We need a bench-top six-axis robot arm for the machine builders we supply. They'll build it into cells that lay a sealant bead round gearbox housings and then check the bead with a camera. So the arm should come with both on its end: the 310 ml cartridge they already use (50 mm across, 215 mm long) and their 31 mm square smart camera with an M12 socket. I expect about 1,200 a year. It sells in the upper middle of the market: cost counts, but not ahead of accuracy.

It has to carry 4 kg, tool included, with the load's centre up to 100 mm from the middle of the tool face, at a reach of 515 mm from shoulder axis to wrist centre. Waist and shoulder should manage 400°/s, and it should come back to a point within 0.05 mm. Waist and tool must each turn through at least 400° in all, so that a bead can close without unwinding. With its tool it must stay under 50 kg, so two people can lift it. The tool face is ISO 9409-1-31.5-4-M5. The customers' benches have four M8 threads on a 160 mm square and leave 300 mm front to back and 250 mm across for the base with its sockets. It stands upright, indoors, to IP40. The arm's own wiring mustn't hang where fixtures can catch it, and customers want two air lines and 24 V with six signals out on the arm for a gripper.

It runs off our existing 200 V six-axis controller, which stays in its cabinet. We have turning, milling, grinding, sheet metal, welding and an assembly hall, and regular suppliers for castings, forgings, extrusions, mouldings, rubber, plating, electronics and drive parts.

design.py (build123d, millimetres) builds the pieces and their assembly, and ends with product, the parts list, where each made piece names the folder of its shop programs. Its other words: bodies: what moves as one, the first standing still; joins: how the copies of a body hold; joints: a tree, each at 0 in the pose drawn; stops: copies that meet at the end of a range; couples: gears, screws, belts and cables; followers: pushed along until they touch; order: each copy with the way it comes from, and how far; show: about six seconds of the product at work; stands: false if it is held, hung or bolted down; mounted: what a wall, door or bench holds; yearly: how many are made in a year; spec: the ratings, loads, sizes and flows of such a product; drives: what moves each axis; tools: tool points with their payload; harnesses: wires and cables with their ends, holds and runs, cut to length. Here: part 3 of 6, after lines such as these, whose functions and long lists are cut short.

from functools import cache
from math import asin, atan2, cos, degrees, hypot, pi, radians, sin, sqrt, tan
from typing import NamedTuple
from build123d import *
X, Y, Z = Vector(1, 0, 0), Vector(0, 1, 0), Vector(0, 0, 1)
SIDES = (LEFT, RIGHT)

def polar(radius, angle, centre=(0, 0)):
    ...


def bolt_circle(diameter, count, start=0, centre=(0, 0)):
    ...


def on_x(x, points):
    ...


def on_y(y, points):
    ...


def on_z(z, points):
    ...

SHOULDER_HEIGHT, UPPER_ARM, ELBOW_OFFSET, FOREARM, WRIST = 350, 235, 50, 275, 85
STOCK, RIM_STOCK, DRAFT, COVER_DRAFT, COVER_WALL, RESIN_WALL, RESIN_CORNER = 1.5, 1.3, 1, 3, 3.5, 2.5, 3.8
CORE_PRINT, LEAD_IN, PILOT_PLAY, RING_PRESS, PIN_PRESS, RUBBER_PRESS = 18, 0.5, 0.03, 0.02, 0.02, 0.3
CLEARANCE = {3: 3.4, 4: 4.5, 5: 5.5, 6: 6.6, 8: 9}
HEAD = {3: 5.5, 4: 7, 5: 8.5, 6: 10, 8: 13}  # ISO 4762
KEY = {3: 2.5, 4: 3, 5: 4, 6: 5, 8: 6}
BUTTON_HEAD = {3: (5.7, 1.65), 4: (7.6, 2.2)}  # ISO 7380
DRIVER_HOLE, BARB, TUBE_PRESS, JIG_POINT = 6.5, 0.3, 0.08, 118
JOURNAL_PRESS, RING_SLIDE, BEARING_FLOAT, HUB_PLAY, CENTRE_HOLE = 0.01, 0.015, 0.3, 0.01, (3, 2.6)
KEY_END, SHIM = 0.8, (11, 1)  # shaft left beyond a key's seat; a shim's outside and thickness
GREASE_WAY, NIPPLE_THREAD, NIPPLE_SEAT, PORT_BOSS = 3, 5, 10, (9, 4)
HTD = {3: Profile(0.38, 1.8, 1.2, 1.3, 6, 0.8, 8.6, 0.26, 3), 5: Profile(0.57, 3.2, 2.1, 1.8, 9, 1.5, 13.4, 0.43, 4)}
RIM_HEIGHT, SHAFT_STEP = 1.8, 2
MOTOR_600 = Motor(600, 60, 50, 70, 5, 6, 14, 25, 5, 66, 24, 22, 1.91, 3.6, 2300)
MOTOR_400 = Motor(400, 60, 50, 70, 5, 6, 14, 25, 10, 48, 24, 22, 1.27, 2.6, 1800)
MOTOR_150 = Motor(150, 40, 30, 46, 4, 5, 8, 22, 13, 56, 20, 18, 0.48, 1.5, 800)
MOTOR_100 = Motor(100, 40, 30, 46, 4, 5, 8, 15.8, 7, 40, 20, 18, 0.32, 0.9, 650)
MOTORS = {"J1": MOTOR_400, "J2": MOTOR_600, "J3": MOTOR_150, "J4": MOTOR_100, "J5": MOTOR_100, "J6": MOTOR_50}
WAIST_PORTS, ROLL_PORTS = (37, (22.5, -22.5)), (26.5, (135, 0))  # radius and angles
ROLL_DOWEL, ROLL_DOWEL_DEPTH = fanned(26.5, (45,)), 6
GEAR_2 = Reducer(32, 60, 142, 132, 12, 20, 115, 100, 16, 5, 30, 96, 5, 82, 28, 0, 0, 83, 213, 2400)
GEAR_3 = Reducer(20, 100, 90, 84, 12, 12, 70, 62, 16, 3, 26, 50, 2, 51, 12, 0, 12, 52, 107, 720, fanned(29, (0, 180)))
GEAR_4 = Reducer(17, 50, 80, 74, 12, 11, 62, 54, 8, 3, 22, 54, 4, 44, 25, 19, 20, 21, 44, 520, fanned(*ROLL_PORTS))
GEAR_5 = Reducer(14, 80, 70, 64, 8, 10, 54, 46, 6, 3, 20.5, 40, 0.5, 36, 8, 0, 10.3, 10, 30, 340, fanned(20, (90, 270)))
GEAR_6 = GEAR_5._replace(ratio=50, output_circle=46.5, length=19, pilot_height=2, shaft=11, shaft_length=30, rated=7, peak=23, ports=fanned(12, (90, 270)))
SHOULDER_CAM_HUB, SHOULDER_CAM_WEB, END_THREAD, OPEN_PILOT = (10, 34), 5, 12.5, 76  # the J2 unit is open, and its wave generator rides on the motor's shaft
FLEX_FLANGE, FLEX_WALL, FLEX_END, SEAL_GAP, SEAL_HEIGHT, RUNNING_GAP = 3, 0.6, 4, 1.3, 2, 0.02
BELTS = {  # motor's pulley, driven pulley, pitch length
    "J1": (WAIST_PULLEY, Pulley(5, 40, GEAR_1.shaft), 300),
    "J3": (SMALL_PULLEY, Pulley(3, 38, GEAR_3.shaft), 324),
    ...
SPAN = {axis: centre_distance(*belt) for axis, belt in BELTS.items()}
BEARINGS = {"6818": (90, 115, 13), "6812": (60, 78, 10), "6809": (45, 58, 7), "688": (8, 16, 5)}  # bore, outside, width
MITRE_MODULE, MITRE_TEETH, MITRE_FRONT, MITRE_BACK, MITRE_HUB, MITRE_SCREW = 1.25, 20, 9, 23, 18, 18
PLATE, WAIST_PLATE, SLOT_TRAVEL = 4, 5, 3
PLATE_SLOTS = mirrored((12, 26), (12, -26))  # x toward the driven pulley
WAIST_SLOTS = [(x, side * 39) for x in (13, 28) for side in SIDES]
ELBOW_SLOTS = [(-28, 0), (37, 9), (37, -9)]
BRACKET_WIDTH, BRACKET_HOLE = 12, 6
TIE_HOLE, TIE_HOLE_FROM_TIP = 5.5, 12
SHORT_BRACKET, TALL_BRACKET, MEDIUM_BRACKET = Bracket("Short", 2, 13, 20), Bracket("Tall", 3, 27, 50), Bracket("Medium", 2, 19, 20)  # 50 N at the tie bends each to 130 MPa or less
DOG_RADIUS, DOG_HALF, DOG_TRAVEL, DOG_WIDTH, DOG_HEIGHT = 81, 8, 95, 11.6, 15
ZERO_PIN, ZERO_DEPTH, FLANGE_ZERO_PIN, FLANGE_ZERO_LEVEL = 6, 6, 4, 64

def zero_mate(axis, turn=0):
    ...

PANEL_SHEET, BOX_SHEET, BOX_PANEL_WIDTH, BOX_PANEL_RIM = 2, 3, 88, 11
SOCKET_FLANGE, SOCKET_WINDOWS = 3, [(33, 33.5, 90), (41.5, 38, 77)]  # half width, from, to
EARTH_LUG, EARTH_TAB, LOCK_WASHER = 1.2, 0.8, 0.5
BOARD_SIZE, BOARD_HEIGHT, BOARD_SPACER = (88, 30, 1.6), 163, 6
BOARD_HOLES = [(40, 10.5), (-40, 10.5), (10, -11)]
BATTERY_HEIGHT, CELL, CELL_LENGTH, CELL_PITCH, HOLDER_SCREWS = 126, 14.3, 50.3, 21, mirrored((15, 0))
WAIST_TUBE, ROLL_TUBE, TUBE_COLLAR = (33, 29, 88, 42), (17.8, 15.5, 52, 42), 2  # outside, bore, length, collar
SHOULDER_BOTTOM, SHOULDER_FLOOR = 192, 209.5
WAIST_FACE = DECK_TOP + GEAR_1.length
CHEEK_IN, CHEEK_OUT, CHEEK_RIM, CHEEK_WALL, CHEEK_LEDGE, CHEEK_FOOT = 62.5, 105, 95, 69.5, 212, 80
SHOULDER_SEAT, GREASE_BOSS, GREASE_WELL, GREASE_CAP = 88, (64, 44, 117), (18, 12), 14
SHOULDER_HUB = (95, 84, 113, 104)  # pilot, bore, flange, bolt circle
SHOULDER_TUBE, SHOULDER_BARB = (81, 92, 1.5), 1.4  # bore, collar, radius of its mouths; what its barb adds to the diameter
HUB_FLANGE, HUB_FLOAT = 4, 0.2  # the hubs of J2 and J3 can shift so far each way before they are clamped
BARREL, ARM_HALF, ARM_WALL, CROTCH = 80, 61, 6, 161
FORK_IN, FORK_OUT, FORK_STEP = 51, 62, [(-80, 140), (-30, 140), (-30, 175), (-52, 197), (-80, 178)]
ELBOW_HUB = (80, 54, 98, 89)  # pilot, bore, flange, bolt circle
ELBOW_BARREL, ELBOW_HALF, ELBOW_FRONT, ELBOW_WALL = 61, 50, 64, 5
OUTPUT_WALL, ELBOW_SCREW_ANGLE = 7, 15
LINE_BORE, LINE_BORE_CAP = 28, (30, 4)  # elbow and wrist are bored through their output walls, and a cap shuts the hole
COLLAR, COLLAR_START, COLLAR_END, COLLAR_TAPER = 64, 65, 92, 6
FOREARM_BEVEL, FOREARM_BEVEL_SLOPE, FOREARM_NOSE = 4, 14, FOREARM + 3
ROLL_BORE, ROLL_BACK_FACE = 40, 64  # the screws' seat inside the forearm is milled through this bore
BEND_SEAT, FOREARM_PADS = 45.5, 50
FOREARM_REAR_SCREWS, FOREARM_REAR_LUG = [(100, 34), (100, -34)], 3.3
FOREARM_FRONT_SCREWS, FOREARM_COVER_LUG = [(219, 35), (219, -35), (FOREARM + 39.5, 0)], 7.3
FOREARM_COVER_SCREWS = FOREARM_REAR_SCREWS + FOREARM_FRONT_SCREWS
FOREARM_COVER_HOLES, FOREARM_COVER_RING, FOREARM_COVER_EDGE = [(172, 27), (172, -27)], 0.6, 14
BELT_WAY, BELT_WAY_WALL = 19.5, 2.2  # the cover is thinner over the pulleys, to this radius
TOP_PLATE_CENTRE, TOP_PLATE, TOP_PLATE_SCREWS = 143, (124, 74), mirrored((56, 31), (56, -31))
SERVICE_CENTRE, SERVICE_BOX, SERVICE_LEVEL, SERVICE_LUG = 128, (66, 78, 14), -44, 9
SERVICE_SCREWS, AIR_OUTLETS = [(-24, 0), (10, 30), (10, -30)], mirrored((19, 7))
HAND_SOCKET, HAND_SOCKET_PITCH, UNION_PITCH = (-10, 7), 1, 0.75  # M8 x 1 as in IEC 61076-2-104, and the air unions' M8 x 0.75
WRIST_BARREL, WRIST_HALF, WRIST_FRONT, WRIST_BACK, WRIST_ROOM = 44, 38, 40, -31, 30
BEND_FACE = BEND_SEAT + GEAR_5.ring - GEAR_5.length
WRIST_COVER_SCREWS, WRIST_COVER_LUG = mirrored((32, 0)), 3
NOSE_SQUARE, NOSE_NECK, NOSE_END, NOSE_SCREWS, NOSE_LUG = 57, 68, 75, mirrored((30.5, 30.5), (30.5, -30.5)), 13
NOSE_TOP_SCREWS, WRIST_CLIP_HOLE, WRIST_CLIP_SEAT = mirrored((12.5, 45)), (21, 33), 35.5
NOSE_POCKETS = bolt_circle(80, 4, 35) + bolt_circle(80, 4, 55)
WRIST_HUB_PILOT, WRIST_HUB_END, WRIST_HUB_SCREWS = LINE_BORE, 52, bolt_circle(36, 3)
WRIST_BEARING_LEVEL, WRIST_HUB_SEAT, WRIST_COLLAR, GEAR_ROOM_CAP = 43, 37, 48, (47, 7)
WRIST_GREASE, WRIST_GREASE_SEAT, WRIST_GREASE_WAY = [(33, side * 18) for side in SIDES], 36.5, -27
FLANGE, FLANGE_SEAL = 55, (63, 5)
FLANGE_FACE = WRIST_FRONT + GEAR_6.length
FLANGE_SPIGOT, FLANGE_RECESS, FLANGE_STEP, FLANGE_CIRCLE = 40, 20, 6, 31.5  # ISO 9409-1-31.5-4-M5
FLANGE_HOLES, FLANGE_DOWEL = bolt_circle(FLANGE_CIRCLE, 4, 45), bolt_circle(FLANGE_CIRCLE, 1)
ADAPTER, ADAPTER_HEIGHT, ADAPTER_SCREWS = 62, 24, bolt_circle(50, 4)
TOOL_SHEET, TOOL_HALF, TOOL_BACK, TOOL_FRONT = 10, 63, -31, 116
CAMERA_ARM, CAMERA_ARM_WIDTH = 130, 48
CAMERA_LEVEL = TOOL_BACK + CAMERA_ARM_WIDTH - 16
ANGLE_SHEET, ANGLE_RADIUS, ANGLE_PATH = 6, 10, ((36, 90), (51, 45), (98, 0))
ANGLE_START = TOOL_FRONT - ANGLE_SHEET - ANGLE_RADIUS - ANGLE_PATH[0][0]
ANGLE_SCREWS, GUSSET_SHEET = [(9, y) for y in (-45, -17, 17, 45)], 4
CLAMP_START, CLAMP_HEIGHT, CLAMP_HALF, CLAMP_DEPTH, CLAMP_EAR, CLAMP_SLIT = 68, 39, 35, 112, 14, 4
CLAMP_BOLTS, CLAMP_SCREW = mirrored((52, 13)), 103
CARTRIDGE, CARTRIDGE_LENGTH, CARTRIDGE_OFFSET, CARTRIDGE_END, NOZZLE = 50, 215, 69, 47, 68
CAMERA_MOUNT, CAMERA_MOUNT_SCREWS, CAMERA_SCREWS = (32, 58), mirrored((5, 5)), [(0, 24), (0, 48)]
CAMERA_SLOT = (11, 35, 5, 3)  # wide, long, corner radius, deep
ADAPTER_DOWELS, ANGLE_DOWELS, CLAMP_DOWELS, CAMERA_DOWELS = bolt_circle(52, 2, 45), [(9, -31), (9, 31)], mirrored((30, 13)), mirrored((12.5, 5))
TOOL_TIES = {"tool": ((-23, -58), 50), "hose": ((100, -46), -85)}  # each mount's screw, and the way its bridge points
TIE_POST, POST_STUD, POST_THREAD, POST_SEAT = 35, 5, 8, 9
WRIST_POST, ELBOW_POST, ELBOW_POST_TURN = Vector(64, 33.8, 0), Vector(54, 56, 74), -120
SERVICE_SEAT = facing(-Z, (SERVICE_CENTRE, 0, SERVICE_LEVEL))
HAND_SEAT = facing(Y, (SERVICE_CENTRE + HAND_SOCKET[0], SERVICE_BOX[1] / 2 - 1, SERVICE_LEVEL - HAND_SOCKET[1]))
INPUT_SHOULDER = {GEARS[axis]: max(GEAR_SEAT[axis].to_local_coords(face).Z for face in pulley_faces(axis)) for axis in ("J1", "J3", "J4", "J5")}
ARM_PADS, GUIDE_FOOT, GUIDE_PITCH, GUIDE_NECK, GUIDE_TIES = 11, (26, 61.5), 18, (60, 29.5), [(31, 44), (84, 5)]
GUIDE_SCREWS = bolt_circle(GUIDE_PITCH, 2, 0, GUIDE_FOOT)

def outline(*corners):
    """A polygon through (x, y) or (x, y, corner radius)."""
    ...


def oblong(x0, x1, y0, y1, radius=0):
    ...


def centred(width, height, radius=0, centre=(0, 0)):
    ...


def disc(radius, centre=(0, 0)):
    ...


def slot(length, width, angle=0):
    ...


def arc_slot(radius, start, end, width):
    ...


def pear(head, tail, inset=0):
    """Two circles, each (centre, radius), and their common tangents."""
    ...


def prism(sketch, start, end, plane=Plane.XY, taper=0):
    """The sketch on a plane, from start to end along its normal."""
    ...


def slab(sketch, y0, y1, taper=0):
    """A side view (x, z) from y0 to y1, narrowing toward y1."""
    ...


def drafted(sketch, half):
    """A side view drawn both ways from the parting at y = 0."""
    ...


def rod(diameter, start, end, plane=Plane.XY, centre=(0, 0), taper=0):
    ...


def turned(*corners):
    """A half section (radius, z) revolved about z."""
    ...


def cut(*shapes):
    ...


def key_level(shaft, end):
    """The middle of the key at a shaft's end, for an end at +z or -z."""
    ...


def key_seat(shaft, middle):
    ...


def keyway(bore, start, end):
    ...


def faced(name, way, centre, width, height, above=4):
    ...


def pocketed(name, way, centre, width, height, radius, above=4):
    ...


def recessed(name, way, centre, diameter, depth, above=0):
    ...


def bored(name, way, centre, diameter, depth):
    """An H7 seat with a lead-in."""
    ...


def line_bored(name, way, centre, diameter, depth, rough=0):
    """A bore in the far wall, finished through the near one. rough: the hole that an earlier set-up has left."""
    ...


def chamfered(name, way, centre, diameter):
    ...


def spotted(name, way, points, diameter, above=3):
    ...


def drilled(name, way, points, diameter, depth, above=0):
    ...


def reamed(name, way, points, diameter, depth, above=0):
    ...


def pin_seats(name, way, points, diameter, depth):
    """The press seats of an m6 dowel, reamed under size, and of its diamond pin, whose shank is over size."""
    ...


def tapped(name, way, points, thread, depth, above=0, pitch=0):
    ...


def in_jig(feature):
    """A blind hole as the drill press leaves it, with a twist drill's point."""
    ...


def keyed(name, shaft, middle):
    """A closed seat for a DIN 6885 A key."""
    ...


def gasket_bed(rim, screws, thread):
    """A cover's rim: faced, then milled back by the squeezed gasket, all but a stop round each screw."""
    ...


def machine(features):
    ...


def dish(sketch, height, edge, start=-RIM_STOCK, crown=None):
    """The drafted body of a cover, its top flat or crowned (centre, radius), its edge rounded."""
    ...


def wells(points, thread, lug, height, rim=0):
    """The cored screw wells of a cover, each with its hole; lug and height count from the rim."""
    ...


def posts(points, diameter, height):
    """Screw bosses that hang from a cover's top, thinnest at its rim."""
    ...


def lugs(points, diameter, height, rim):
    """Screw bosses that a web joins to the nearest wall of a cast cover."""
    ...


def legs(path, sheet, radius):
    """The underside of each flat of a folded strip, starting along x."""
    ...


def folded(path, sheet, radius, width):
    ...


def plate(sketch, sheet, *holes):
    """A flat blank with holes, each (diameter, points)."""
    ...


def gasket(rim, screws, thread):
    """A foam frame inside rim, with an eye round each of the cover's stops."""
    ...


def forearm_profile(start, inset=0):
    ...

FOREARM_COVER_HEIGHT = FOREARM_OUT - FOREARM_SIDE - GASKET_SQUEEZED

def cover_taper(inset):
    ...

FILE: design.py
@cache
def forearm_cover_skin():
    """Rounded over its top, bottom and nose; its rear end takes the collar's round and butts against it."""
    with BuildPart() as part:
        add(prism(forearm_profile(COLLAR_END + 0.3, FOREARM_BEVEL), -RIM_STOCK, FOREARM_COVER_HEIGHT, taper=2))
        fillet(part.edges().group_by(Axis.Z)[-1].sort_by(Axis.X)[1:], FOREARM_COVER_EDGE)
        add(cover_taper(0), mode=Mode.INTERSECT)
        add([rod(12, FOREARM_COVER_HEIGHT - 3, FOREARM_COVER_HEIGHT + FOREARM_COVER_RING, centre=hole, taper=15) for hole in FOREARM_COVER_HOLES])
        cut(*wells(FOREARM_FRONT_SCREWS, 3, FOREARM_COVER_LUG, FOREARM_COVER_HEIGHT + 1), *wells(FOREARM_REAR_SCREWS, 3, FOREARM_REAR_LUG, FOREARM_COVER_HEIGHT + 1))
    return part.part


@cache
def forearm_cover_room():
    with BuildPart() as part:
        add(prism(forearm_profile(COLLAR_END + 0.3 + COVER_WALL, FOREARM_BEVEL + COVER_WALL), -3, FOREARM_COVER_HEIGHT - COVER_WALL, taper=2))
        fillet(part.edges().group_by(Axis.Z)[-1].sort_by(Axis.X)[1:], FOREARM_COVER_EDGE - COVER_WALL)
        add(cover_taper(COVER_WALL), mode=Mode.INTERSECT)
        belt_way = pear(((FOREARM, 0), BELT_WAY), ((FOREARM - SPAN["J6"], 0), BELT_WAY))
        add(prism(belt_way, FOREARM_COVER_HEIGHT - COVER_WALL - 2, FOREARM_COVER_HEIGHT - BELT_WAY_WALL, taper=30))
        cut(*lugs(FOREARM_COVER_SCREWS, 8.5, FOREARM_COVER_HEIGHT, forearm_profile(COLLAR_END, FOREARM_BEVEL)))
        cut(*lugs(FOREARM_COVER_SCREWS[:2], 8.5, FOREARM_COVER_HEIGHT, forearm_profile(COLLAR_END)))
    return part.part


FOREARM_COVER_CUTS = [
    *gasket_bed(forearm_profile(COLLAR_END, FOREARM_BEVEL), FOREARM_COVER_SCREWS, 3),
    tapped("cable clips", Z, on_z(FOREARM_COVER_HEIGHT + FOREARM_COVER_RING, FOREARM_COVER_HOLES), 4, 6),
]


@cache
def make_forearm_cover():
    with BuildPart() as part:
        add(forearm_cover_skin())
        cut(forearm_cover_room())
        machine(FOREARM_COVER_CUTS)
    return part.part


@cache
def make_forearm_gasket():
    return gasket(forearm_profile(COLLAR_END + 0.5, FOREARM_BEVEL), FOREARM_COVER_SCREWS, 3)


@cache
def make_forearm_top_plate():
    return plate(centred(*TOP_PLATE, 5.5), PANEL_SHEET, (CLEARANCE[4], TOP_PLATE_SCREWS))


@cache
def service_box_skin():
    return dish(centred(*SERVICE_BOX[:2], 6), SERVICE_BOX[2], 2) - wells(SERVICE_SCREWS, 4, SERVICE_LUG, SERVICE_BOX[2] + 1)


@cache
def service_box_room():
    length, width, height = SERVICE_BOX
    with BuildPart() as part:
        add(dish(oblong(COVER_WALL - length / 2, length / 2 - 6.5, 6.5 - width / 2, width / 2 - COVER_WALL, 4), height - COVER_WALL, 1, -3))
        cut(*lugs(SERVICE_SCREWS, 11.5, height, centred(length, width)))
    return part.part


AIR_FACE = SERVICE_BOX[0] / 2 - 1
SERVICE_BOX_CUTS = [
    faced("rim", -Z, (0, 0, 0), SERVICE_BOX[0] + 4, SERVICE_BOX[1] + 4),
    spotted("air fittings", X, on_x(AIR_FACE, AIR_OUTLETS), 12),
    tapped("air fittings", X, on_x(AIR_FACE, AIR_OUTLETS), 8, 14, pitch=UNION_PITCH),
    spotted("hand socket", -Y, [SERVICE_SEAT.to_local_coords(HAND_SEAT.origin)], 12),
    tapped("hand socket", -Y, [SERVICE_SEAT.to_local_coords(HAND_SEAT.origin)], 8, 9.5, pitch=HAND_SOCKET_PITCH),
]


@cache
def make_service_box():
    with BuildPart() as part:
        add(service_box_skin())
        cut(service_box_room())
        machine(SERVICE_BOX_CUTS)
    return part.part


# ================================================================ wrist
@cache
def wrist_skin():
    side = 2 * WRIST_HALF + 1
    with BuildPart() as part:
        add(drafted(oblong(0, WRIST_FRONT + 2, -WRIST_HALF, WRIST_HALF), WRIST_HALF) & prism(centred(side, side, 10), -1, WRIST_FRONT + 3, Plane.YZ))
        add(drafted(disc(WRIST_BARREL) & oblong(WRIST_BACK - 2, WRIST_FRONT + 1, -50, 50), WRIST_HALF))
    return part.part


@cache
def wrist_room():
    """The core: the mitre gears' room"""
    with BuildPart() as part:
        add(slab(disc(33) & oblong(WRIST_BACK + GEAR_ROOM_CAP[1] - 0.5, 28, -50, 50), 1 - WRIST_ROOM, WRIST_ROOM))
        fillet(part.edges(), 2)
        add(rod(GEAR_ROOM_CAP[0] - 2 * STOCK, WRIST_BACK - CORE_PRINT, 0, Plane.YZ))
        add(rod(GEAR_6.pilot - 2 * STOCK, 0, WRIST_FRONT + CORE_PRINT, Plane.YZ))
    return part.part


WRIST_CUTS = [  # seats for J5, the hub and J6
    bored("J5 output", -Y, (0, -WRIST_HALF, 0), GEAR_5.output, WRIST_HALF - BEND_FACE),
    bored("sealing cap", -Y, (0, -BEND_FACE, 0), *LINE_BORE_CAP),
    line_bored("hub", -Y, (0, -BEND_FACE, 0), WRIST_HUB_PILOT, BEND_FACE + WRIST_HALF + 0.5),
    drilled("J5 output", -Y, on_y(-BEND_FACE, GEAR_5.output_holes), CLEARANCE[3], 7),
    recessed("hub seat", Y, (0, WRIST_HALF, 0), WRIST_COLLAR + 0.3, WRIST_HALF - WRIST_HUB_SEAT, 1),
    chamfered("hub", Y, (0, WRIST_HUB_SEAT, 0), WRIST_HUB_PILOT),
    tapped("hub", Y, on_y(WRIST_HUB_SEAT, WRIST_HUB_SCREWS), 3, 8),
    spotted("driver's way to the J5 screws", Y, on_y(WRIST_ROOM - 1, GEAR_5.output_holes), DRIVER_HOLE, 10),
    spotted("J5 output screws", Y, on_y(-WRIST_ROOM, GEAR_5.output_holes), 6.2, 2),
    reamed("J5 zero", Y, on_y(WRIST_HALF, [zero_mate("J5")]), ZERO_PIN, ZERO_DEPTH),
    faced("front", X, (WRIST_FRONT, 0, 0), 80, 80),
    bored("reducer pilot", X, (WRIST_FRONT, 0, 0), GEAR_6.pilot, 4),
    tapped("reducer and nose", X, on_x(WRIST_FRONT, GEAR_6.ring_holes + NOSE_SCREWS), 3, 8),
    drilled("grease ways", X, [Vector(WRIST_FRONT, y, WRIST_GREASE_WAY) for _, y in WRIST_GREASE], GREASE_WAY, 25),
    faced("back", -X, (WRIST_BACK, 0, 0), 80, 70),
    bored("sealing cap", -X, (WRIST_BACK, 0, 0), GEAR_ROOM_CAP[0], GEAR_ROOM_CAP[1] + 0.5),
    tapped("cover", -X, on_x(WRIST_BACK, WRIST_COVER_SCREWS), 3, 6),
    spotted("grease points", -Z, on_z(-WRIST_GREASE_SEAT, WRIST_GREASE), NIPPLE_SEAT),
    tapped("grease points", -Z, on_z(-WRIST_GREASE_SEAT, WRIST_GREASE), 6, 7.5),
    spotted("cable clip", -Z, on_z(-WRIST_CLIP_SEAT, [WRIST_CLIP_HOLE]), 5, 5),
    tapped("cable clip", -Z, on_z(-WRIST_CLIP_SEAT, [WRIST_CLIP_HOLE]), 3, 5),
]


@cache
def make_wrist():
    with BuildPart() as part:
        add(wrist_skin())
        cut(wrist_room())
        machine(WRIST_CUTS)
    return part.part

def wrist_cover_body(inset):
    """The back of the barrel, drawn with its seam on z = 0."""
    with BuildPart() as part:
        add(rod(2 * (WRIST_BARREL - inset), -50, 50, Plane.YZ, (0, WRIST_BACK)))
        add(prism(centred(2 * (WRIST_HALF - inset), 59 - 2 * inset, RESIN_CORNER + 1 - inset), -6, 20, taper=2), mode=Mode.INTERSECT)
        fillet(part.faces().sort_by(Axis.Z)[-1].edges(), RESIN_CORNER - inset)
        split(bisect_by=Plane.XY.offset(-inset))
    return part.part


@cache
def wrist_cover_skin():
    return wrist_cover_body(0) - wells(WRIST_COVER_SCREWS, 3, WRIST_COVER_LUG, 20)


@cache
def wrist_cover_room():
    return wrist_cover_body(RESIN_WALL) - posts(WRIST_COVER_SCREWS, 10.5, 20)


@cache
def make_wrist_cover():
    with BuildPart() as part:
        add(wrist_cover_skin())
        cut(wrist_cover_room())
    return part.part


@cache
def wrist_nose_skin():
    """Square over the J6 reducer, round about the flange; z counts from the wrist centre."""
    with BuildPart() as part:
        add(prism(centred(2 * WRIST_HALF, 2 * WRIST_HALF, 9), WRIST_FRONT - RIM_STOCK, NOSE_SQUARE + 1, taper=1.5))
        fillet(part.edges().group_by(Axis.Z)[-1], 2)
        add(rod(NOSE_NECK + 1, NOSE_SQUARE, NOSE_END + RIM_STOCK, taper=1.5))
        cut(*wells(NOSE_SCREWS, 3, NOSE_LUG, NOSE_LUG + 7, WRIST_FRONT))
    return part.part


@cache
def wrist_nose_room():
    with BuildPart() as part:
        add(rod(GEAR_6.outside - 0.6, WRIST_FRONT - 3, NOSE_SQUARE - 3.5, taper=1.5))
        add(rod(FLANGE + 2.5, NOSE_SQUARE - 4, NOSE_END + RIM_STOCK, taper=1.5))
        add([rod(4.8, WRIST_FRONT - 3, NOSE_SQUARE - 3, centre=pocket, taper=2) for pocket in NOSE_POCKETS])
    return part.part


WRIST_NOSE_CUTS = [
    faced("rim", -Z, (0, 0, WRIST_FRONT), 80, 80),
    bored("reducer", -Z, (0, 0, WRIST_FRONT), GEAR_6.outside, GEAR_6.ring + 4),
    faced("front", Z, (0, 0, NOSE_END), 72, 72),
    recessed("flange", Z, (0, 0, NOSE_END), FLANGE + 3, 22),
    bored("seal", Z, (0, 0, NOSE_END), *FLANGE_SEAL),
    reamed("J6 zero", -X, [Vector(-NOSE_NECK / 2, 0, FLANGE_ZERO_LEVEL)], FLANGE_ZERO_PIN, ZERO_DEPTH, 1),
    tapped("cable clips", Y, on_y(WRIST_HALF, NOSE_TOP_SCREWS), 3, 9),
    spotted("tie post", X, [Plane.YZ.to_local_coords(WRIST_POST)], POST_SEAT),
    tapped("tie post", X, [Plane.YZ.to_local_coords(WRIST_POST)], 4, POST_STUD + 1.5),
]


@cache
def make_wrist_nose():
    with BuildPart() as part:
        add(wrist_nose_skin())
        cut(wrist_nose_room())
        machine(WRIST_NOSE_CUTS)
    return part.part


# ================================================================ turned pieces
class Turning(NamedTuple):
    """Outside and inside steps, each (diameter, from z, to z), with every outer corner broken. mouth: the radius at both ends of a plain bore."""

    outside: list
    inside: list = []
    edge: float = LEAD_IN
    mouth: float = 0


def contour(steps, edge, sign):
    """The corners (radius, z) along a row of steps; sign is 1 outside and -1 in a bore."""
    corners = []
    for k, (diameter, start, end) in enumerate(steps):
        radius = diameter / 2
        first, last = (not 0 <= n < len(steps) or sign * (diameter - steps[n][0]) > 2 * edge for n in (k - 1, k + 1))
        corners += [(radius - sign * edge, start), (radius, start + edge)] if first else [(radius, start)]
        corners += [(radius, end - edge), (radius - sign * edge, end)] if last else [(radius, end)]
    return corners


def stepped(turning):
    outside = contour(turning.outside, turning.edge, 1)
    inside = contour(turning.inside, turning.edge, -1) or [(0, outside[0][1]), (0, outside[-1][1])]
    if turning.mouth:
        bore, *ends = turning.inside[0]
        inside = [(bore / 2, end, turning.mouth) for end in ends]
    return turned(*outside, *inside[::-1])


def hub_turning(sizes, bearing, wall, gap, counterbore=0):
    """A hollow trunnion: flange below z = 0, pilot through the cheek, g6 journal. The reducer locates the link, so the inner ring slides on it"""
    pilot, bore, flange, _ = sizes
    journal, _, width = BEARINGS[bearing]
    seat, end = wall + gap - BEARING_FLOAT, wall + gap + width
    inside = [(bore, -HUB_FLANGE, end - counterbore)] + [(bore + SHOULDER_BARB + 0.2, end - counterbore, end)] * bool(counterbore)
    return Turning([(flange, -HUB_FLANGE, 0), (pilot - 2 * HUB_FLOAT, 0, wall - 1), (journal + 3, wall - 1, seat), (journal - RING_SLIDE, seat, end)], inside)


SHOULDER_HUB_TURNING = hub_turning(SHOULDER_HUB, "6818", CHEEK_WALL - CHEEK_IN, CHEEK_IN - ARM_HALF, 2.5)
SHOULDER_HUB_CUTS = [drilled("screws", -Z, on_z(-HUB_FLANGE, bolt_circle(SHOULDER_HUB[3], 6)), CLEARANCE[4], HUB_FLANGE + 0.3)]
ELBOW_HUB_TURNING = hub_turning(ELBOW_HUB, "6812", FORK_OUT - FORK_IN, FORK_IN - ELBOW_HALF)
ELBOW_HUB_CUTS = [drilled("screws", -Z, on_z(-HUB_FLANGE, bolt_circle(ELBOW_HUB[3], 4, 30)), CLEARANCE[4], HUB_FLANGE + 0.3)]


@cache
def make_shoulder_hub():
    with BuildPart() as part:
        add(stepped(SHOULDER_HUB_TURNING))
        machine(SHOULDER_HUB_CUTS)
    return part.part


@cache
def make_elbow_hub():
    with BuildPart() as part:
        add(stepped(ELBOW_HUB_TURNING))
        machine(ELBOW_HUB_CUTS)
    return part.part


# The wrist's hub and the cross shaft count z from the wrist centre
CROSS_SHAFT, CROSS_BEARING, CROSS_BEARING_WIDTH = BEARINGS["688"]
CROSS_BEARINGS = (MITRE_BACK + SHIM[1], WRIST_HUB_END - CROSS_BEARING_WIDTH)
WRIST_PULLEY_LEVEL = FOREARM_PADS + MOTORS["J6"].shoulder
WRIST_JOURNAL, WRIST_JOURNAL_END = BEARINGS["6809"][0], WRIST_BEARING_LEVEL + BEARINGS["6809"][2] + BEARING_FLOAT
WRIST_HUB_START, WRIST_HUB_STEP, WRIST_HUB_LUG = CROSS_BEARINGS[0] + 0.5, CROSS_BEARINGS[0] + CROSS_BEARING_WIDTH, WRIST_HUB_END - 1.5
WRIST_HUB_TURNING = Turning(
    [(WRIST_HUB_PILOT - PILOT_PLAY, WRIST_HUB_START, WRIST_HUB_SEAT), (WRIST_JOURNAL - RING_SLIDE, WRIST_HUB_SEAT, WRIST_JOURNAL_END), (WRIST_COLLAR, WRIST_JOURNAL_END, WRIST_HUB_END)],
    [(CROSS_BEARING + HUB_PLAY, WRIST_HUB_START, WRIST_HUB_STEP), (CROSS_BEARING - 2, WRIST_HUB_STEP, CROSS_BEARINGS[1]), (CROSS_BEARING + HUB_PLAY, CROSS_BEARINGS[1], WRIST_HUB_END)],
    0.3,
)
WRIST_SPACER_END = WRIST_BEARING_LEVEL - BEARING_FLOAT
WRIST_SPACER_TURNING = Turning([(WRIST_COLLAR, WRIST_HUB_SEAT, WRIST_SPACER_END)], [(WRIST_JOURNAL + 0.1, WRIST_HUB_SEAT, WRIST_SPACER_END)], 0.2)
WRIST_HUB_CUTS = [
    spotted("screw heads", Z, on_z(WRIST_HUB_LUG, WRIST_HUB_SCREWS), 6),
    drilled("screws", Z, on_z(WRIST_HUB_LUG, WRIST_HUB_SCREWS), CLEARANCE[3], WRIST_HUB_LUG - WRIST_HUB_SEAT + 0.3),
]
CROSS_SHAFT_END = FOREARM_PADS + MOTORS["J6"].shaft_length
CROSS_SHAFT_KEY = key_level(CROSS_SHAFT, CROSS_SHAFT_END)
CROSS_SHAFT_TURNING = Turning(
    [
        (CROSS_SHAFT - HUB_PLAY, MITRE_FRONT + 1, CROSS_BEARINGS[0]),
        (CROSS_SHAFT + JOURNAL_PRESS, CROSS_BEARINGS[0], WRIST_HUB_END),
        (CROSS_SHAFT + 2.4, WRIST_HUB_END, WRIST_PULLEY_LEVEL),
        (CROSS_SHAFT, WRIST_PULLEY_LEVEL, CROSS_SHAFT_END),
    ],
    edge=0.3,
)
CROSS_SHAFT_CUTS = [keyed("gear's key seat", CROSS_SHAFT, MITRE_SCREW), keyed("pulley's key seat", CROSS_SHAFT, CROSS_SHAFT_KEY)]


@cache
def make_wrist_hub():
    with BuildPart() as part:
        add(stepped(WRIST_HUB_TURNING))
        machine(WRIST_HUB_CUTS)
    return part.part


@cache
def make_wrist_spacer():
    return stepped(WRIST_SPACER_TURNING)


@cache
def make_cross_shaft():
    with BuildPart() as part:
        add(stepped(CROSS_SHAFT_TURNING))
        cut(Pos(0, 0, CROSS_SHAFT_TURNING.outside[0][1]) * turned((0, 0), (CENTRE_HOLE[0] / 2, 0), (0, CENTRE_HOLE[1])))
        machine(CROSS_SHAFT_CUTS)
    return part.part


def waist_tube_turning():
    """A liner that keeps the harness off the hollow reducer's fast shaft, held between its collar and a barb"""
    (outside, bore, length, collar), wall = WAIST_TUBE, SHOULDER_FLOOR - WAIST_FACE
    steps = [(collar, -TUBE_COLLAR, 0), (outside + TUBE_PRESS, 0, wall + BARB), (outside + 2 * BARB, wall + BARB, wall + 2), (outside - 0.25, wall + 2, length)]
    return Turning(steps, [(bore, -TUBE_COLLAR, length)], 0.4)


def roll_tube_turning():
    """The like for J4. Its hub fills the forearm's bore, and its collar is shut in between forearm and reducer"""
    (outside, bore, length, collar), step = ROLL_TUBE, OUTPUT_WALL - TUBE_COLLAR
    return Turning([(ROLL_BORE + TUBE_PRESS, 0.2, step), (collar, step, OUTPUT_WALL - 0.2), (outside, OUTPUT_WALL - 0.2, length)], [(bore, 0.2, length)], 0.4)


def shoulder_tube_turning():
    """It lines the shoulder hub, with both mouths rounded; its barb springs out in the hub's counterbore"""
    outside, (bore, collar, mouth) = SHOULDER_HUB[1], SHOULDER_TUBE
    (_, start, catch), (_, _, end) = SHOULDER_HUB_TURNING.inside
    steps = [(collar, start - 3, start), (outside + TUBE_PRESS, start, catch + BARB), (outside + SHOULDER_BARB, catch + BARB, end)]
    return Turning(steps, [(bore, start - 3, end)], 0.3, mouth)


WAIST_CABLE_TUBE_TURNING, ROLL_CABLE_TUBE_TURNING, SHOULDER_CABLE_TUBE_TURNING = waist_tube_turning(), roll_tube_turning(), shoulder_tube_turning()


@cache
def make_waist_cable_tube():
    return stepped(WAIST_CABLE_TUBE_TURNING)


@cache
def make_roll_cable_tube():
    return stepped(ROLL_CABLE_TUBE_TURNING)


@cache
def make_shoulder_cable_tube():
    return stepped(SHOULDER_CABLE_TUBE_TURNING)


FLANGE_BACK, FLANGE_LUG = FLANGE_FACE - WRIST, 14
TOOL_FLANGE_TURNING = Turning(
    [(GEAR_6.teeth - PILOT_PLAY, FLANGE_BACK - 2, FLANGE_BACK), (FLANGE, FLANGE_BACK, -FLANGE_STEP), (FLANGE_SPIGOT - 0.02, -FLANGE_STEP, 0)],
    [(FLANGE_RECESS - 4, FLANGE_BACK - 2, -FLANGE_STEP), (FLANGE_RECESS, -FLANGE_STEP, 0)],
)
TOOL_FLANGE_CUTS = [
    spotted("screw heads", Z, on_z(FLANGE_BACK + FLANGE_LUG, GEAR_6.output_holes), 6.4, 7),
    drilled("J6 output", Z, on_z(FLANGE_BACK + FLANGE_LUG, GEAR_6.output_holes), CLEARANCE[3], FLANGE_LUG + 0.3),
    tapped("tool", Z, on_z(0, FLANGE_HOLES), 5, 9.5),
    reamed("tool dowel", Z, on_z(0, FLANGE_DOWEL), 5, 8),
    in_jig(reamed("J6 zero", X, [Vector(FLANGE / 2, 0, FLANGE_ZERO_LEVEL - WRIST)], FLANGE_ZERO_PIN, ZERO_DEPTH)),  # meets the nose's hole at J6 = 90
]


@cache
def make_tool_flange():
    with BuildPart() as part:
        add(stepped(TOOL_FLANGE_TURNING))
        machine(TOOL_FLANGE_CUTS)
    return part.part


# ================================================================ motor plates, cable brackets and stop dog
def motor_threads(motor, sheet):
    return [tapped("motor", Z, on_z(sheet, motor.holes), motor.screw, sheet + 2)]


def motor_plate(sketch, sheet, motor, slots):
    """The motor hangs under it; it slides on its slots to tension the belt."""
    with BuildPart() as part:
        with BuildSketch():
            add(sketch)
            Circle(motor.pilot / 2 + 0.15, mode=Mode.SUBTRACT)
            with Locations(*slots):
                SlotCenterToCenter(SLOT_TRAVEL, CLEARANCE[motor.screw], mode=Mode.SUBTRACT)
        extrude(amount=sheet)
        machine(motor_threads(motor, sheet))
    return part.part


@cache
def make_waist_motor_plate():
    return motor_plate(outline((-31, -32, 4), (-4, -32, 4), (4, -45.5, 4), (37, -45.5, 4), (37, 45.5, 4), (4, 45.5, 4), (-4, 32, 4), (-31, 32, 4)), WAIST_PLATE, MOTOR_400, WAIST_SLOTS)


@cache
def make_elbow_motor_plate():
    return motor_plate(outline((-35, -7, 3), (-20, -22, 3), (24, -22, 3), (44, -15, 3), (44, 15, 3), (24, 22, 3), (-20, 22, 3), (-35, 7, 3)), PLATE, MOTOR_150, ELBOW_SLOTS)


@cache
def make_small_motor_plate():
    return motor_plate(centred(42, 66, 6), PLATE, MOTOR_100, PLATE_SLOTS)


def cable_bracket(bracket):
    sheet = bracket.sheet
    with BuildPart() as part:
        add(folded(bracket.path, sheet, sheet, BRACKET_WIDTH))
        with Locations((BRACKET_HOLE, 0, sheet)):
            Hole(CLEARANCE[4] / 2, sheet)
        cut(rod(TIE_HOLE, 0, sheet, legs(bracket.path, sheet, sheet)[1], (bracket.tongue - TIE_HOLE_FROM_TIP, 0)))
    return part.part


@cache
def make_short_cable_bracket():
    return cable_bracket(SHORT_BRACKET)


@cache
def make_tall_cable_bracket():
    return cable_bracket(TALL_BRACKET)


@cache
def make_medium_cable_bracket():
    return cable_bracket(MEDIUM_BRACKET)


@cache
def make_cable_guide():
    """It turns with the J2 motor, and carries the harness between the encoder and the hub's liner, clear of both, out to the axis."""
    blank = outline((10, 68, 3), (10, 55, 3), (19, 55, 3), (19, 30, 3), (42, 30, 3), (47, 24.5, 3), (76, 24.5, 5), (76, -2, 4), (92, -2, 4), (92, 35, 20), (43, 35, 4), (43, 68, 3))
    return plate(blank, PLATE, (CLEARANCE[4], GUIDE_SCREWS), (TIE_HOLE, GUIDE_TIES))


@cache
def make_stop_dog():
    return plate(arc_slot(DOG_RADIUS, -DOG_HALF, DOG_HALF, DOG_WIDTH), DOG_HEIGHT)


@cache
def make_junction_board():
    return plate(centred(*BOARD_SIZE[:2], 2), BOARD_SIZE[2], (3.2, BOARD_HOLES))


# ================================================================ dispensing tool
ADAPTER_LUG = 17
TOOL_ADAPTER_TURNING = Turning([(ADAPTER, -3, ADAPTER_HEIGHT)], [(FLANGE_SPIGOT, -3, 0), (FLANGE_RECESS - 4, 0, ADAPTER_HEIGHT)])
TOOL_ADAPTER_CUTS = [
    reamed("dowel", -Z, on_z(0, FLANGE_DOWEL), 5, 5),
    drilled("flange screws", -Z, on_z(0, FLANGE_HOLES), CLEARANCE[5], ADAPTER_LUG + 1),
    spotted("screw heads", Z, on_z(ADAPTER_LUG, FLANGE_HOLES), 9.5, 8),
    tapped("tool plate", Z, on_z(ADAPTER_HEIGHT, ADAPTER_SCREWS), 5, 12),
    *pin_seats("tool plate", Z, on_z(ADAPTER_HEIGHT, ADAPTER_DOWELS), 5, 5),
]


@cache
def make_tool_adapter():
    with BuildPart() as part:
        add(stepped(TOOL_ADAPTER_TURNING))
        machine(TOOL_ADAPTER_CUTS)
    return part.part


TOOL_PLATE_CUTS = [
    drilled("adapter", Z, on_z(TOOL_SHEET, ADAPTER_SCREWS), CLEARANCE[5], TOOL_SHEET + 0.5),
    tapped("angle plate", Z, on_z(TOOL_SHEET, [(ANGLE_START + x, y) for x, y in ANGLE_SCREWS]), 5, TOOL_SHEET + 2),
    tapped("tie mounts", Z, on_z(TOOL_SHEET, [point for point, _ in TOOL_TIES.values()]), 4, TOOL_SHEET + 2),
    tapped("camera mount", -Y, on_y(-CAMERA_ARM, [(CAMERA_LEVEL + x, z) for x, z in CAMERA_MOUNT_SCREWS]), 4, 12),
    reamed("adapter dowels", Z, on_z(TOOL_SHEET, ADAPTER_DOWELS), 5, TOOL_SHEET + 1),
    *pin_seats("angle plate", Z, on_z(TOOL_SHEET, [(ANGLE_START + x, y) for x, y in ANGLE_DOWELS]), 5, TOOL_SHEET + 1),
    in_jig(reamed("camera mount dowels", -Y, on_y(-CAMERA_ARM, [(CAMERA_LEVEL + x, z) for x, z in CAMERA_DOWELS]), 3, 5)),
]


@cache
def make_tool_plate():
    """x runs toward the cartridge; the arm toward -y carries the camera."""
    arm = TOOL_BACK + CAMERA_ARM_WIDTH
    blank = outline((TOOL_BACK, -CAMERA_ARM), (arm, -CAMERA_ARM), (arm, -TOOL_HALF, 5), (TOOL_FRONT, -TOOL_HALF, 2), (TOOL_FRONT, TOOL_HALF, 2), (TOOL_BACK, TOOL_HALF, 2))
    with BuildPart() as part:
        add(plate(blank, TOOL_SHEET))
        machine(TOOL_PLATE_CUTS)
    return part.part


CLAMP_SEAT = Plane(legs(ANGLE_PATH, ANGLE_SHEET, ANGLE_RADIUS)[-1].location * Plane((CLAMP_START, 0, 0), Y, X).location)
ANGLE_PLATE_CUTS = [
    reamed("dowels", Z, on_z(ANGLE_SHEET, ANGLE_DOWELS), 5, ANGLE_SHEET + 1),
    *map(in_jig, pin_seats("clamp", -CLAMP_SEAT.y_dir, [CLAMP_SEAT.from_local_coords(point) for point in on_y(0, CLAMP_DOWELS)], 5, ANGLE_SHEET + 1)),
]


@cache
def make_angle_plate():
    with BuildPart() as part:
        add(folded(ANGLE_PATH, ANGLE_SHEET, ANGLE_RADIUS, 2 * TOOL_HALF))
        with Locations(*on_z(ANGLE_SHEET, ANGLE_SCREWS)):
            Hole(CLEARANCE[5] / 2, ANGLE_SHEET)
        cut(*[CLAMP_SEAT * slab(disc(CLEARANCE[8] / 2, bolt), ANGLE_SHEET + 1, -1) for bolt in CLAMP_BOLTS])
        machine(ANGLE_PLATE_CUTS)
    return part.part


@cache
def make_gusset():
    """It fills the angle plate's section, from the foot to the leaning leg."""
    (foot, _), (upright, lean), _ = ANGLE_PATH
    wide, knee = foot + ANGLE_RADIUS, ANGLE_RADIUS + upright + ANGLE_RADIUS * tan(radians(lean / 2))
    return plate(outline((0, 0), (wide, 0, ANGLE_RADIUS + 1), (wide, knee, ANGLE_RADIUS + 1), (0, knee + wide / tan(radians(lean)), 1)), GUSSET_SHEET)


def clamp_outline():
    """The block stands off the angle plate toward -y, with an ear on each side."""
    half = [(TOOL_HALF, 0), (TOOL_HALF, -CLAMP_EAR, 2), (CLAMP_HALF, -CLAMP_EAR, 5.5), (CLAMP_HALF, -CLAMP_DEPTH, 2)]
    return outline(*half, *[(-x, *rest) for x, *rest in half[::-1]])


CARTRIDGE_CLAMP_CUTS = [
    bored("cartridge", Z, (0, -CARTRIDGE_OFFSET, CLAMP_HEIGHT), CARTRIDGE, CLAMP_HEIGHT + 0.5),
    drilled("bolts", Y, on_y(0, CLAMP_BOLTS), CLEARANCE[8], CLAMP_EAR + 0.5),
    reamed("dowels", Y, on_y(0, CLAMP_DOWELS), 5, 7),
    spotted("screw head", X, on_x(CLAMP_HALF - 8, [(-CLAMP_SCREW, CLAMP_HEIGHT / 2)]), 11, 8),
    drilled("clamp screw", X, on_x(CLAMP_HALF - 8, [(-CLAMP_SCREW, CLAMP_HEIGHT / 2)]), CLEARANCE[6], CLAMP_HALF - 8.5),
    tapped("clamp screw", -X, on_x(-CLAMP_HALF, [(-CLAMP_SCREW, CLAMP_HEIGHT / 2)]), 6, CLAMP_HALF + 1.5),
]


@cache
def make_cartridge_clamp():
    with BuildPart() as part:
        extrude(clamp_outline(), CLAMP_HEIGHT)
        extrude(oblong(-CLAMP_SLIT / 2, CLAMP_SLIT / 2, -CLAMP_DEPTH - 1, -CARTRIDGE_OFFSET), CLAMP_HEIGHT, mode=Mode.SUBTRACT)
        machine(CARTRIDGE_CLAMP_CUTS)
    return part.part


CAMERA_MOUNT_CUTS = [
    spotted("screw heads", Z, on_z(TOOL_SHEET - 4.5, CAMERA_MOUNT_SCREWS), 7.5, 5),
    drilled("tool plate", Z, on_z(TOOL_SHEET - 4.5, CAMERA_MOUNT_SCREWS), CLEARANCE[4], 6),
    pocketed("camera screws", -Z, sum(on_z(CAMERA_SLOT[3], CAMERA_SCREWS), Vector()) / 2, *CAMERA_SLOT),
    drilled("camera", Z, on_z(TOOL_SHEET, CAMERA_SCREWS), CLEARANCE[3], TOOL_SHEET + 0.5),
    reamed("dowels", -Z, on_z(0, CAMERA_DOWELS), 3, 5.5),
]


@cache
def make_camera_mount():
    with BuildPart() as part:
        add(plate(oblong(-CAMERA_MOUNT[0] / 2, CAMERA_MOUNT[0] / 2, 0, CAMERA_MOUNT[1], 1), TOOL_SHEET))
        machine(CAMERA_MOUNT_CUTS)
    return part.part


# ================================================================ bought parts
@cache
def make_stator(motor):
    """Square case with flange, winding, shaft bearings and power socket."""
    half, shaft, rotor = motor.square / 2, motor.shaft / 2 + RUNNING_GAP, motor.square / 4 + 0.3
    neck = shaft + SHAFT_STEP / 2
    with BuildPart() as part:
        add(prism(centred(motor.square, motor.square) & disc(motor.circle / 2 + 3.8), -motor.stator, 0))
        add(rod(motor.pilot - PILOT_PLAY, 0, motor.spigot))
        for hole in motor.holes:
            cut(rod(CLEARANCE[motor.screw], -motor.flange, 0, centre=hole))
            cut(prism(pear((hole, HEAD[motor.screw] / 2 + 0.8), ((2 * hole[0], 2 * hole[1]), half)), -motor.stator, -motor.flange))
        add(prism(oblong(-6, 6, half - 1, half + 8), motor.power_socket.Z, motor.power_socket.Z + 9))
        cut(turned((0, 4), (neck, 4), (neck, -8), (rotor, -8), (rotor, 5 - motor.stator), (shaft, 5 - motor.stator), (shaft, -motor.stator), (0, -motor.stator)))
    return part.part


@cache
def make_rotor(motor):
    """Keyed and shouldered shaft with magnets, brake disc and code disc; the J2 motor's is tapped at its end."""
    with BuildPart() as part:
        add(stepped(Turning([(motor.shaft, 8 - motor.length, motor.shaft_length)])))
        add(rod(motor.shaft + SHAFT_STEP, -9, motor.shoulder))
        add(rod(motor.square / 2, 5.05 - motor.stator, -8.05))
        add(rod(0.65 * motor.square, -motor.stator - 5, -motor.stator - 3))
        add(rod(0.55 * motor.square, 10 - motor.length, 11 - motor.length))
        cut(key_seat(motor.shaft, key_level(motor.shaft, motor.shaft_length)))
        if motor is MOTOR_600:
            cut(rod(5, motor.shaft_length - END_THREAD, motor.shaft_length))
    return part.part


@cache
def make_brake(motor):
    with BuildPart() as part:
        add(rod(motor.square - 3, -motor.stator - motor.brake, -motor.stator))
        fillet(part.edges().sort_by(Axis.Z)[0], 1.2)
        cut(rod(motor.shaft + 2, -motor.length, 0), rod(0.65 * motor.square + 2, -motor.stator - 5.2, -motor.stator - 2.8))
    return part.part


@cache
def make_encoder(motor):
    diameter = 0.7 * motor.square + 6
    with BuildPart() as part:
        add(rod(diameter, -motor.length, motor.encoder - motor.length))
        fillet(part.edges().sort_by(Axis.Z)[0], 2)
        add(prism(oblong(-6, 6, diameter / 2 - 3, motor.square / 2 + 7), 2 - motor.length, motor.encoder_socket.Z))
        cut(rod(diameter - 5, 6 - motor.length, motor.encoder - motor.length))
    return part.part


@cache
def make_flexspline(gear):
    """The thin toothed hat, its flange, and the cover that carries the input bearing and a solid unit's grease ports."""
    shaft = OPEN_PILOT / 2 if gear is GEAR_2 else (gear.shaft + SHAFT_STEP * (gear in INPUT_SHOULDER)) / 2 + RUNNING_GAP
    tooth, top, brim = gear.teeth / 2 - 0.05, gear.length - FLEX_END, gear.output / 2 - 1
    with BuildPart() as part:
        add(turned((shaft, -gear.pilot_height), ((gear.pilot - PILOT_PLAY) / 2, -gear.pilot_height), ((gear.pilot - PILOT_PLAY) / 2, 0), (brim, 0), (brim, 1.5), (shaft, 1.5)))
        add(turned((brim, 0), ((gear.outside - PILOT_PLAY) / 2, 0), ((gear.outside - PILOT_PLAY) / 2, FLEX_FLANGE), (brim, FLEX_FLANGE)))
        add(turned((brim, FLEX_FLANGE), (tooth, FLEX_FLANGE), (tooth, top), (tooth - FLEX_WALL, top), (tooth - FLEX_WALL, FLEX_FLANGE - FLEX_WALL), (brim, FLEX_FLANGE - FLEX_WALL)))
        if gear in (GEAR_3, GEAR_5):
            add([rod(PORT_BOSS[0], -PORT_BOSS[1], 0, centre=port) for port in gear.ports])
        if gear.ports and not gear.bore:
            cut(*[rod(6, -PORT_BOSS[1], 1.5, centre=port) for port in gear.ports])
        with Locations(*gear.ring_holes):
            Hole(CLEARANCE[gear.screw] / 2)
    return part.part


def raceway(gear, play=0):
    """The ring that the crossed rollers fill."""
    radius, middle, half = (gear.output + SEAL_GAP) / 2, (FLEX_FLANGE + gear.ring - SEAL_HEIGHT) / 2 + 0.2, gear.size / 10 + play
    return turned((radius - half, middle), (radius, middle - half), (radius + half, middle), (radius, middle + half))


@cache
def make_crossed_roller_bearing(gear):
    """Outer ring and rollers; the circular spline is the inner ring."""
    with BuildPart() as part:
        add(rod(gear.outside - PILOT_PLAY, FLEX_FLANGE, gear.ring))
        cut(rod(gear.output + 2 * SEAL_GAP, 0, gear.ring))
        add(raceway(gear))
        with Locations(*gear.ring_holes):
            Hole(CLEARANCE[gear.screw] / 2)
    return part.part


@cache
def make_circular_spline(gear):
    """A hollow unit's has an end wall, which seals on the shaft and carries the grease ports."""
    with BuildPart() as part:
        add(stepped(Turning([(gear.output - PILOT_PLAY, FLEX_FLANGE + 0.5, gear.length)], [(gear.teeth + 3, FLEX_FLANGE + 0.5, gear.length / 2 - 1), (gear.teeth, gear.length / 2 - 1, gear.length)], 0.3)))
        cut(raceway(gear, RUNNING_GAP))
        if gear.bore:
            add(Pos(0, 0, gear.length - SEAL_HEIGHT) * plate(disc(gear.teeth / 2 + 1), SEAL_HEIGHT, (gear.shaft + 2 * RUNNING_GAP, [(0, 0)])))
            cut(*[rod(GREASE_WAY, gear.length - FLEX_END - 1, gear.length, centre=port) for port in gear.ports])
        if gear is GEAR_4:
            radius, angles = ROLL_PORTS
            cut(*[rod(2, 0, radius, Plane(Z * (gear.length - FLEX_END + 0.5), Z, (*polar(1, angle), 0))) for angle in angles])
            with Locations(*on_z(gear.length, ROLL_DOWEL)):
                Hole(2.5, ROLL_DOWEL_DEPTH)
        with Locations(*on_z(gear.length, gear.output_holes)):
            Hole(gear.screw / 2, gear.thread_depth)
    return part.part


@cache
def make_wave_generator(gear):
    """The elliptical cam with its thin ball bearing, on a keyed input shaft or, at J2, on a keyed hub."""
    top, radius = gear.length - FLEX_END, gear.teeth / 2 - FLEX_WALL - 0.08
    with BuildPart() as part:
        with BuildSketch(Plane.XY.offset(top)):
            Ellipse(radius, radius - gear.teeth / gear.ratio)
        extrude(amount=-0.4 * gear.size)
        if gear is GEAR_2:
            (start, end), shaft = SHOULDER_CAM_HUB, MOTOR_600.shaft
            web = start + SHOULDER_CAM_WEB
            cut(rod(gear.shaft - 1, start, end))
            add(stepped(Turning([(gear.shaft, start, end)], [(CLEARANCE[5], start, web), (shaft + HUB_PLAY, web, end)])))
            cut(keyway(shaft, web, end))
        else:
            steps = [(gear.shaft, -gear.shaft_length, 1.55), (gear.shaft + 4, 1.55, top - 1)]
            add(stepped(Turning(steps + [(gear.shaft, top - 1, gear.length - 0.5)] * bool(gear.bore), [], 0.3)))
            if gear in INPUT_SHOULDER:
                add(rod(gear.shaft + SHAFT_STEP, INPUT_SHOULDER[gear], 2))
            if gear.bore:
                cut(rod(gear.bore, -gear.shaft_length, gear.length))
            if gear is GEAR_6:
                cut(Pos(0, 0, -WRIST_FRONT) * make_sleeve(CROSS_SHAFT - HUB_PLAY, gear.shaft + 1, MITRE_BACK + SHIM[1]), key_seat(CROSS_SHAFT, MITRE_SCREW - WRIST_FRONT))
            else:
                cut(key_seat(gear.shaft, key_level(gear.shaft, -gear.shaft_length)))
    return part.part


@cache
def make_pulley(pulley):
    """A stock HTD pulley, bored H7, keywayed and tapped"""
    htd = HTD[pulley.pitch]
    half, root, outside = htd.groove / 2, pulley.radius - htd.depth, pulley.radius + 1
    tip = sqrt(pulley.radius**2 - (half + 1.2 * htd.tip) ** 2)
    flank = [(root, half, 0.9 * half), (tip, half, htd.tip), (tip, half + 1.5 * htd.tip), (outside, half + 1.5 * htd.tip)]
    with BuildPart() as part:
        with BuildSketch():
            Circle(pulley.radius)
            with PolarLocations(0, pulley.teeth):
                add(outline(*[(x, -y, *rounding) for x, y, *rounding in flank], *flank[::-1]), mode=Mode.SUBTRACT)
        extrude(amount=htd.width)
        extrude(disc(pulley.radius + RIM_HEIGHT), htd.rim)
        cut(turned((0, 0), *contour([(pulley.bore + HUB_PLAY, 0, htd.width)], 0.3, -1), (0, htd.width)), keyway(pulley.bore, 0, htd.width))
        cut(*[rod(htd.screw, -1, outside, tip) for tip in pulley.screw_tips])
    return part.part


@cache
def make_key(key):
    with BuildPart() as part:
        extrude(slot(key.length, key.size), key.size)
    return part.part


@cache
def make_lip_seal(shaft, outside, height):
    lip = shaft / 2 - 0.1
    return turned((lip, 0), (outside / 2, 0), (outside / 2, height), (lip + 0.5, height), (lip + 0.5, height / 2), (lip, height / 4))


@cache
def make_o_ring(bore, cord):
    with BuildPart() as part:
        Torus((bore + cord) / 2, cord / 2)
    return part.part


@cache
def make_sealing_cap(bore, height):
    """A rubber-coated cup, its closed end on z = 0."""
    radius = (bore + RUBBER_PRESS) / 2
    return turned((0, 0), (radius, 0, 0.5), (radius, height - 1), (radius - 0.4, height), (radius - 2, height), (radius - 2, 2), (0, 2))


def make_reducer_seal(gear):
    return make_lip_seal(gear.output, gear.output + 2 * SEAL_GAP, SEAL_HEIGHT)


@cache
def make_bearing_ring(name, outer):
    """One ring of a deep-groove ball bearing; the balls go with the outer one."""
    bore, outside, width = BEARINGS[name]
    race, middle = (outside - bore) / 8, (outside + bore) / 4
    with BuildPart() as part:
        if outer:
            add(stepped(Turning([(outside, 0, width)], [(outside - 2 * race, 0, width)], 0.2)))
        else:
            add(stepped(Turning([(bore + 2.4 * race, 0, width)], [(bore, 0, width)], 0.2)))
        with Locations((0, 0, width / 2)):
            Torus(middle, 1.3 * race + RUNNING_GAP * (not outer), mode=Mode.ADD if outer else Mode.SUBTRACT)
    return part.part


@cache
def make_belt(axis):
    """The belt's back, from the motor's pulley along x; its teeth are left out"""
    small, large, _ = BELTS[axis]
    htd, wheels = HTD[small.pitch], (((SPAN[axis], 0), large.radius), ((0, 0), small.radius))
    with BuildPart() as part:
        extrude(pear(*wheels, -htd.back) - pear(*wheels), htd.belt / 2, both=True)
    return part.part


@cache
def make_mitre_gear():
    """One of a stock pair of spiral mitre gears; its cone's apex is the origin. Its teeth are drawn straight"""
    pitch = MITRE_MODULE * MITRE_TEETH / 2
    tip, root = MITRE_MODULE * sqrt(0.5), 1.6 * MITRE_MODULE * sqrt(0.5)
    half = [(0.42, -1.25), (0.58, -0.6), (0.84, 0), (1.1, 0.55), (1.5, 1.2)]
    gap = outline(*[(side * MITRE_MODULE * x, MITRE_MODULE * y) for side in SIDES for x, y in half[::side]])
    heel = Plane((pitch, 0, pitch), -Y, (1, 0, 1)) * gap
    with BuildPart() as cutter:
        loft([scale(heel, factor, about=(0, 0, 0), mode=Mode.PRIVATE) for factor in (0.6, 1.1)])
    with BuildPart() as part:
        toe = MITRE_FRONT / (pitch - tip)
        cone = [(toe * (pitch + tip), MITRE_FRONT), (pitch + tip, pitch - tip), (pitch - root, pitch + root)]
        hub = [(MITRE_HUB / 2, pitch + root), (MITRE_HUB / 2, MITRE_BACK)]
        add(turned((CROSS_SHAFT / 2, MITRE_FRONT), *cone, *hub, (CROSS_SHAFT / 2, MITRE_BACK)))
        with PolarLocations(0, MITRE_TEETH):
            add(cutter.part, mode=Mode.SUBTRACT)
        cut(rod(3, 0, MITRE_HUB, Plane.YZ, (0, MITRE_SCREW)), keyway(CROSS_SHAFT, 0, MITRE_BACK))
    return part.part


def socket(across, start, end):
    with BuildSketch() as sketch:
        RegularPolygon(across / 2, 6, major_radius=False)
    return prism(sketch.sketch, start, end)


def shank(thread, length):
    return [(0, -length), (0.38 * thread, -length), (thread / 2, 0.12 * thread - length), (thread / 2, 0)]

@cache
def make_cap_screw(thread, length):
    head = HEAD[thread] / 2
    return turned(*shank(thread, length), (head, 0), (head, 0.9 * thread), (0.9 * head, thread), (0, thread)) - socket(KEY[thread], 0.45 * thread, thread)


@cache
def make_button_screw(thread, length):
    head, height = BUTTON_HEAD[thread]
    return turned(*shank(thread, length), (head / 2, 0), (head / 2, 0.15 * height), (0.45 * head, 0.4 * height), (0.22 * head, height), (0, height)) - socket(KEY[thread] - 0.5, 0.4 * height, height)


@cache
def make_set_screw(thread, length):
    return turned(*shank(thread, length), (0, 0)) - socket(thread / 2, -thread / 2, 0)


@cache
def make_nut(thread, height):
    return socket(HEAD[thread], 0, height) - rod(thread, 0, height)


@cache
def make_sleeve(bore, outside, length):
    return turned((bore / 2, 0), (outside / 2, 0), (outside / 2, length), (bore / 2, length))


@cache
def make_dowel(diameter, length):
    return stepped(Turning([(diameter, 0, length)]))


@cache
def make_diamond_pin(diameter, length):
    """Its round lower half is pressed in; the upper is relieved to two lands, which bear toward +y and -y and give 0.13 each way along x."""
    half = 0.58 * diameter
    lands = outline((0, -half), (0.7 * half, 0), (0, half), (-0.7 * half, 0)) & disc((diameter - PILOT_PLAY) / 2)
    return make_dowel(diameter + PIN_PRESS, length) - prism(disc(diameter) - lands, length / 2, length)


@cache
def make_grease_nipple():
    """DIN 71412 A, M10 x 1."""
    return turned(*shank(10, NIPPLE_THREAD), (2.6, 0), (2.6, 6), (3.25, 7.5), (2.2, 10), (0, 10)) + socket(11, 0, 3.5) - rod(2, -NIPPLE_THREAD, 10)


@cache
def make_grease_cap():
    """Its lip holds under the nipple's head; z counts from the nipple's seat."""
    top = GREASE_WELL[1] + 1
    return turned((2.7, 5), (GREASE_CAP / 2, 5), (GREASE_CAP / 2, top, 1.5), (0, top), (0, 10), (3.25, 10), (3.25, 7.5), (2.7, 6.2))


@cache
def make_flush_nipple():
    """DIN 3405 A, M6."""
    return turned(*shank(6, NIPPLE_THREAD), (0, 0)) + socket(7, 0, 3) - turned((0, -NIPPLE_THREAD), (1, -NIPPLE_THREAD), (1, 1.5), (2.8, 3), (0, 3))


@cache
def make_panel_socket(sizes):
    """Its contacts' sleeved solder cups face -z."""
    with BuildPart() as part:
        add(plate(centred(sizes.flange, sizes.flange, 3), SOCKET_FLANGE, (3.2, sizes.screws)))
        add([rod(sizes.back, -6, 0), rod(sizes.barrel, 0, 18)])
        cut(rod(sizes.barrel - 4, 6, 18))
    return part.part


@cache
def make_hand_socket():
    """An M8 panel socket under its dust cap."""
    return rod(8, -7, 9) + socket(10, 0, 3)


@cache
def make_lock_washer():
    """DIN 6798 A for M4, pressed flat."""
    with BuildPart() as part:
        add(make_sleeve(4.3, 8, LOCK_WASHER))
        with PolarLocations(4, 11):
            Box(2, 0.3, 2, mode=Mode.SUBTRACT)
    return part.part


@cache
def make_earth_tab():
    """An angled 6.3 mm tab."""
    return plate(oblong(-4, 6, -4, 4, 0.5), EARTH_TAB, (4.3, [(0, 0)])) + prism(oblong(6 - EARTH_TAB, 6, -3.15, 3.15), 0, 3) + prism(oblong(6 - EARTH_TAB, 15, -3.15, 3.15), 3, 3 + EARTH_TAB)


@cache
def make_air_inlet():
    """A push-in bulkhead union for 4 mm hose, M8 x 0.75."""
    return rod(8, -12, 6) + socket(10, 0, 4) - rod(2.5, -12, 6) - rod(4, -4, 6)


@cache
def make_air_outlet():
    """A longer union for a gripper's air, its outer mouth stopped."""
    return rod(8, -12, 14) + socket(10, 0, 4) + rod(4, 14, 20) + rod(7, 20, 24) - rod(2.5, -12, 12)


@cache
def make_battery_holder():
    with BuildPart() as part:
        add(plate(centred(CELL_LENGTH + 6, CELL_PITCH + CELL + 3, 2), 13))
        cut(*[rod(CELL, -CELL_LENGTH / 2, CELL_LENGTH / 2, Plane.YZ, (side * CELL_PITCH / 2, 1.5 + CELL / 2)) for side in SIDES])
        cut(prism(centred(CELL_LENGTH, 60), 11.5, 14))
        with Locations(*on_z(11.5, HOLDER_SCREWS)):
            CounterBoreHole(1.7, 3, 8.5)
    return part.part


@cache
def make_cell():
    return rod(CELL, 0, CELL_LENGTH - 1.2) + rod(5.1, 0, CELL_LENGTH)
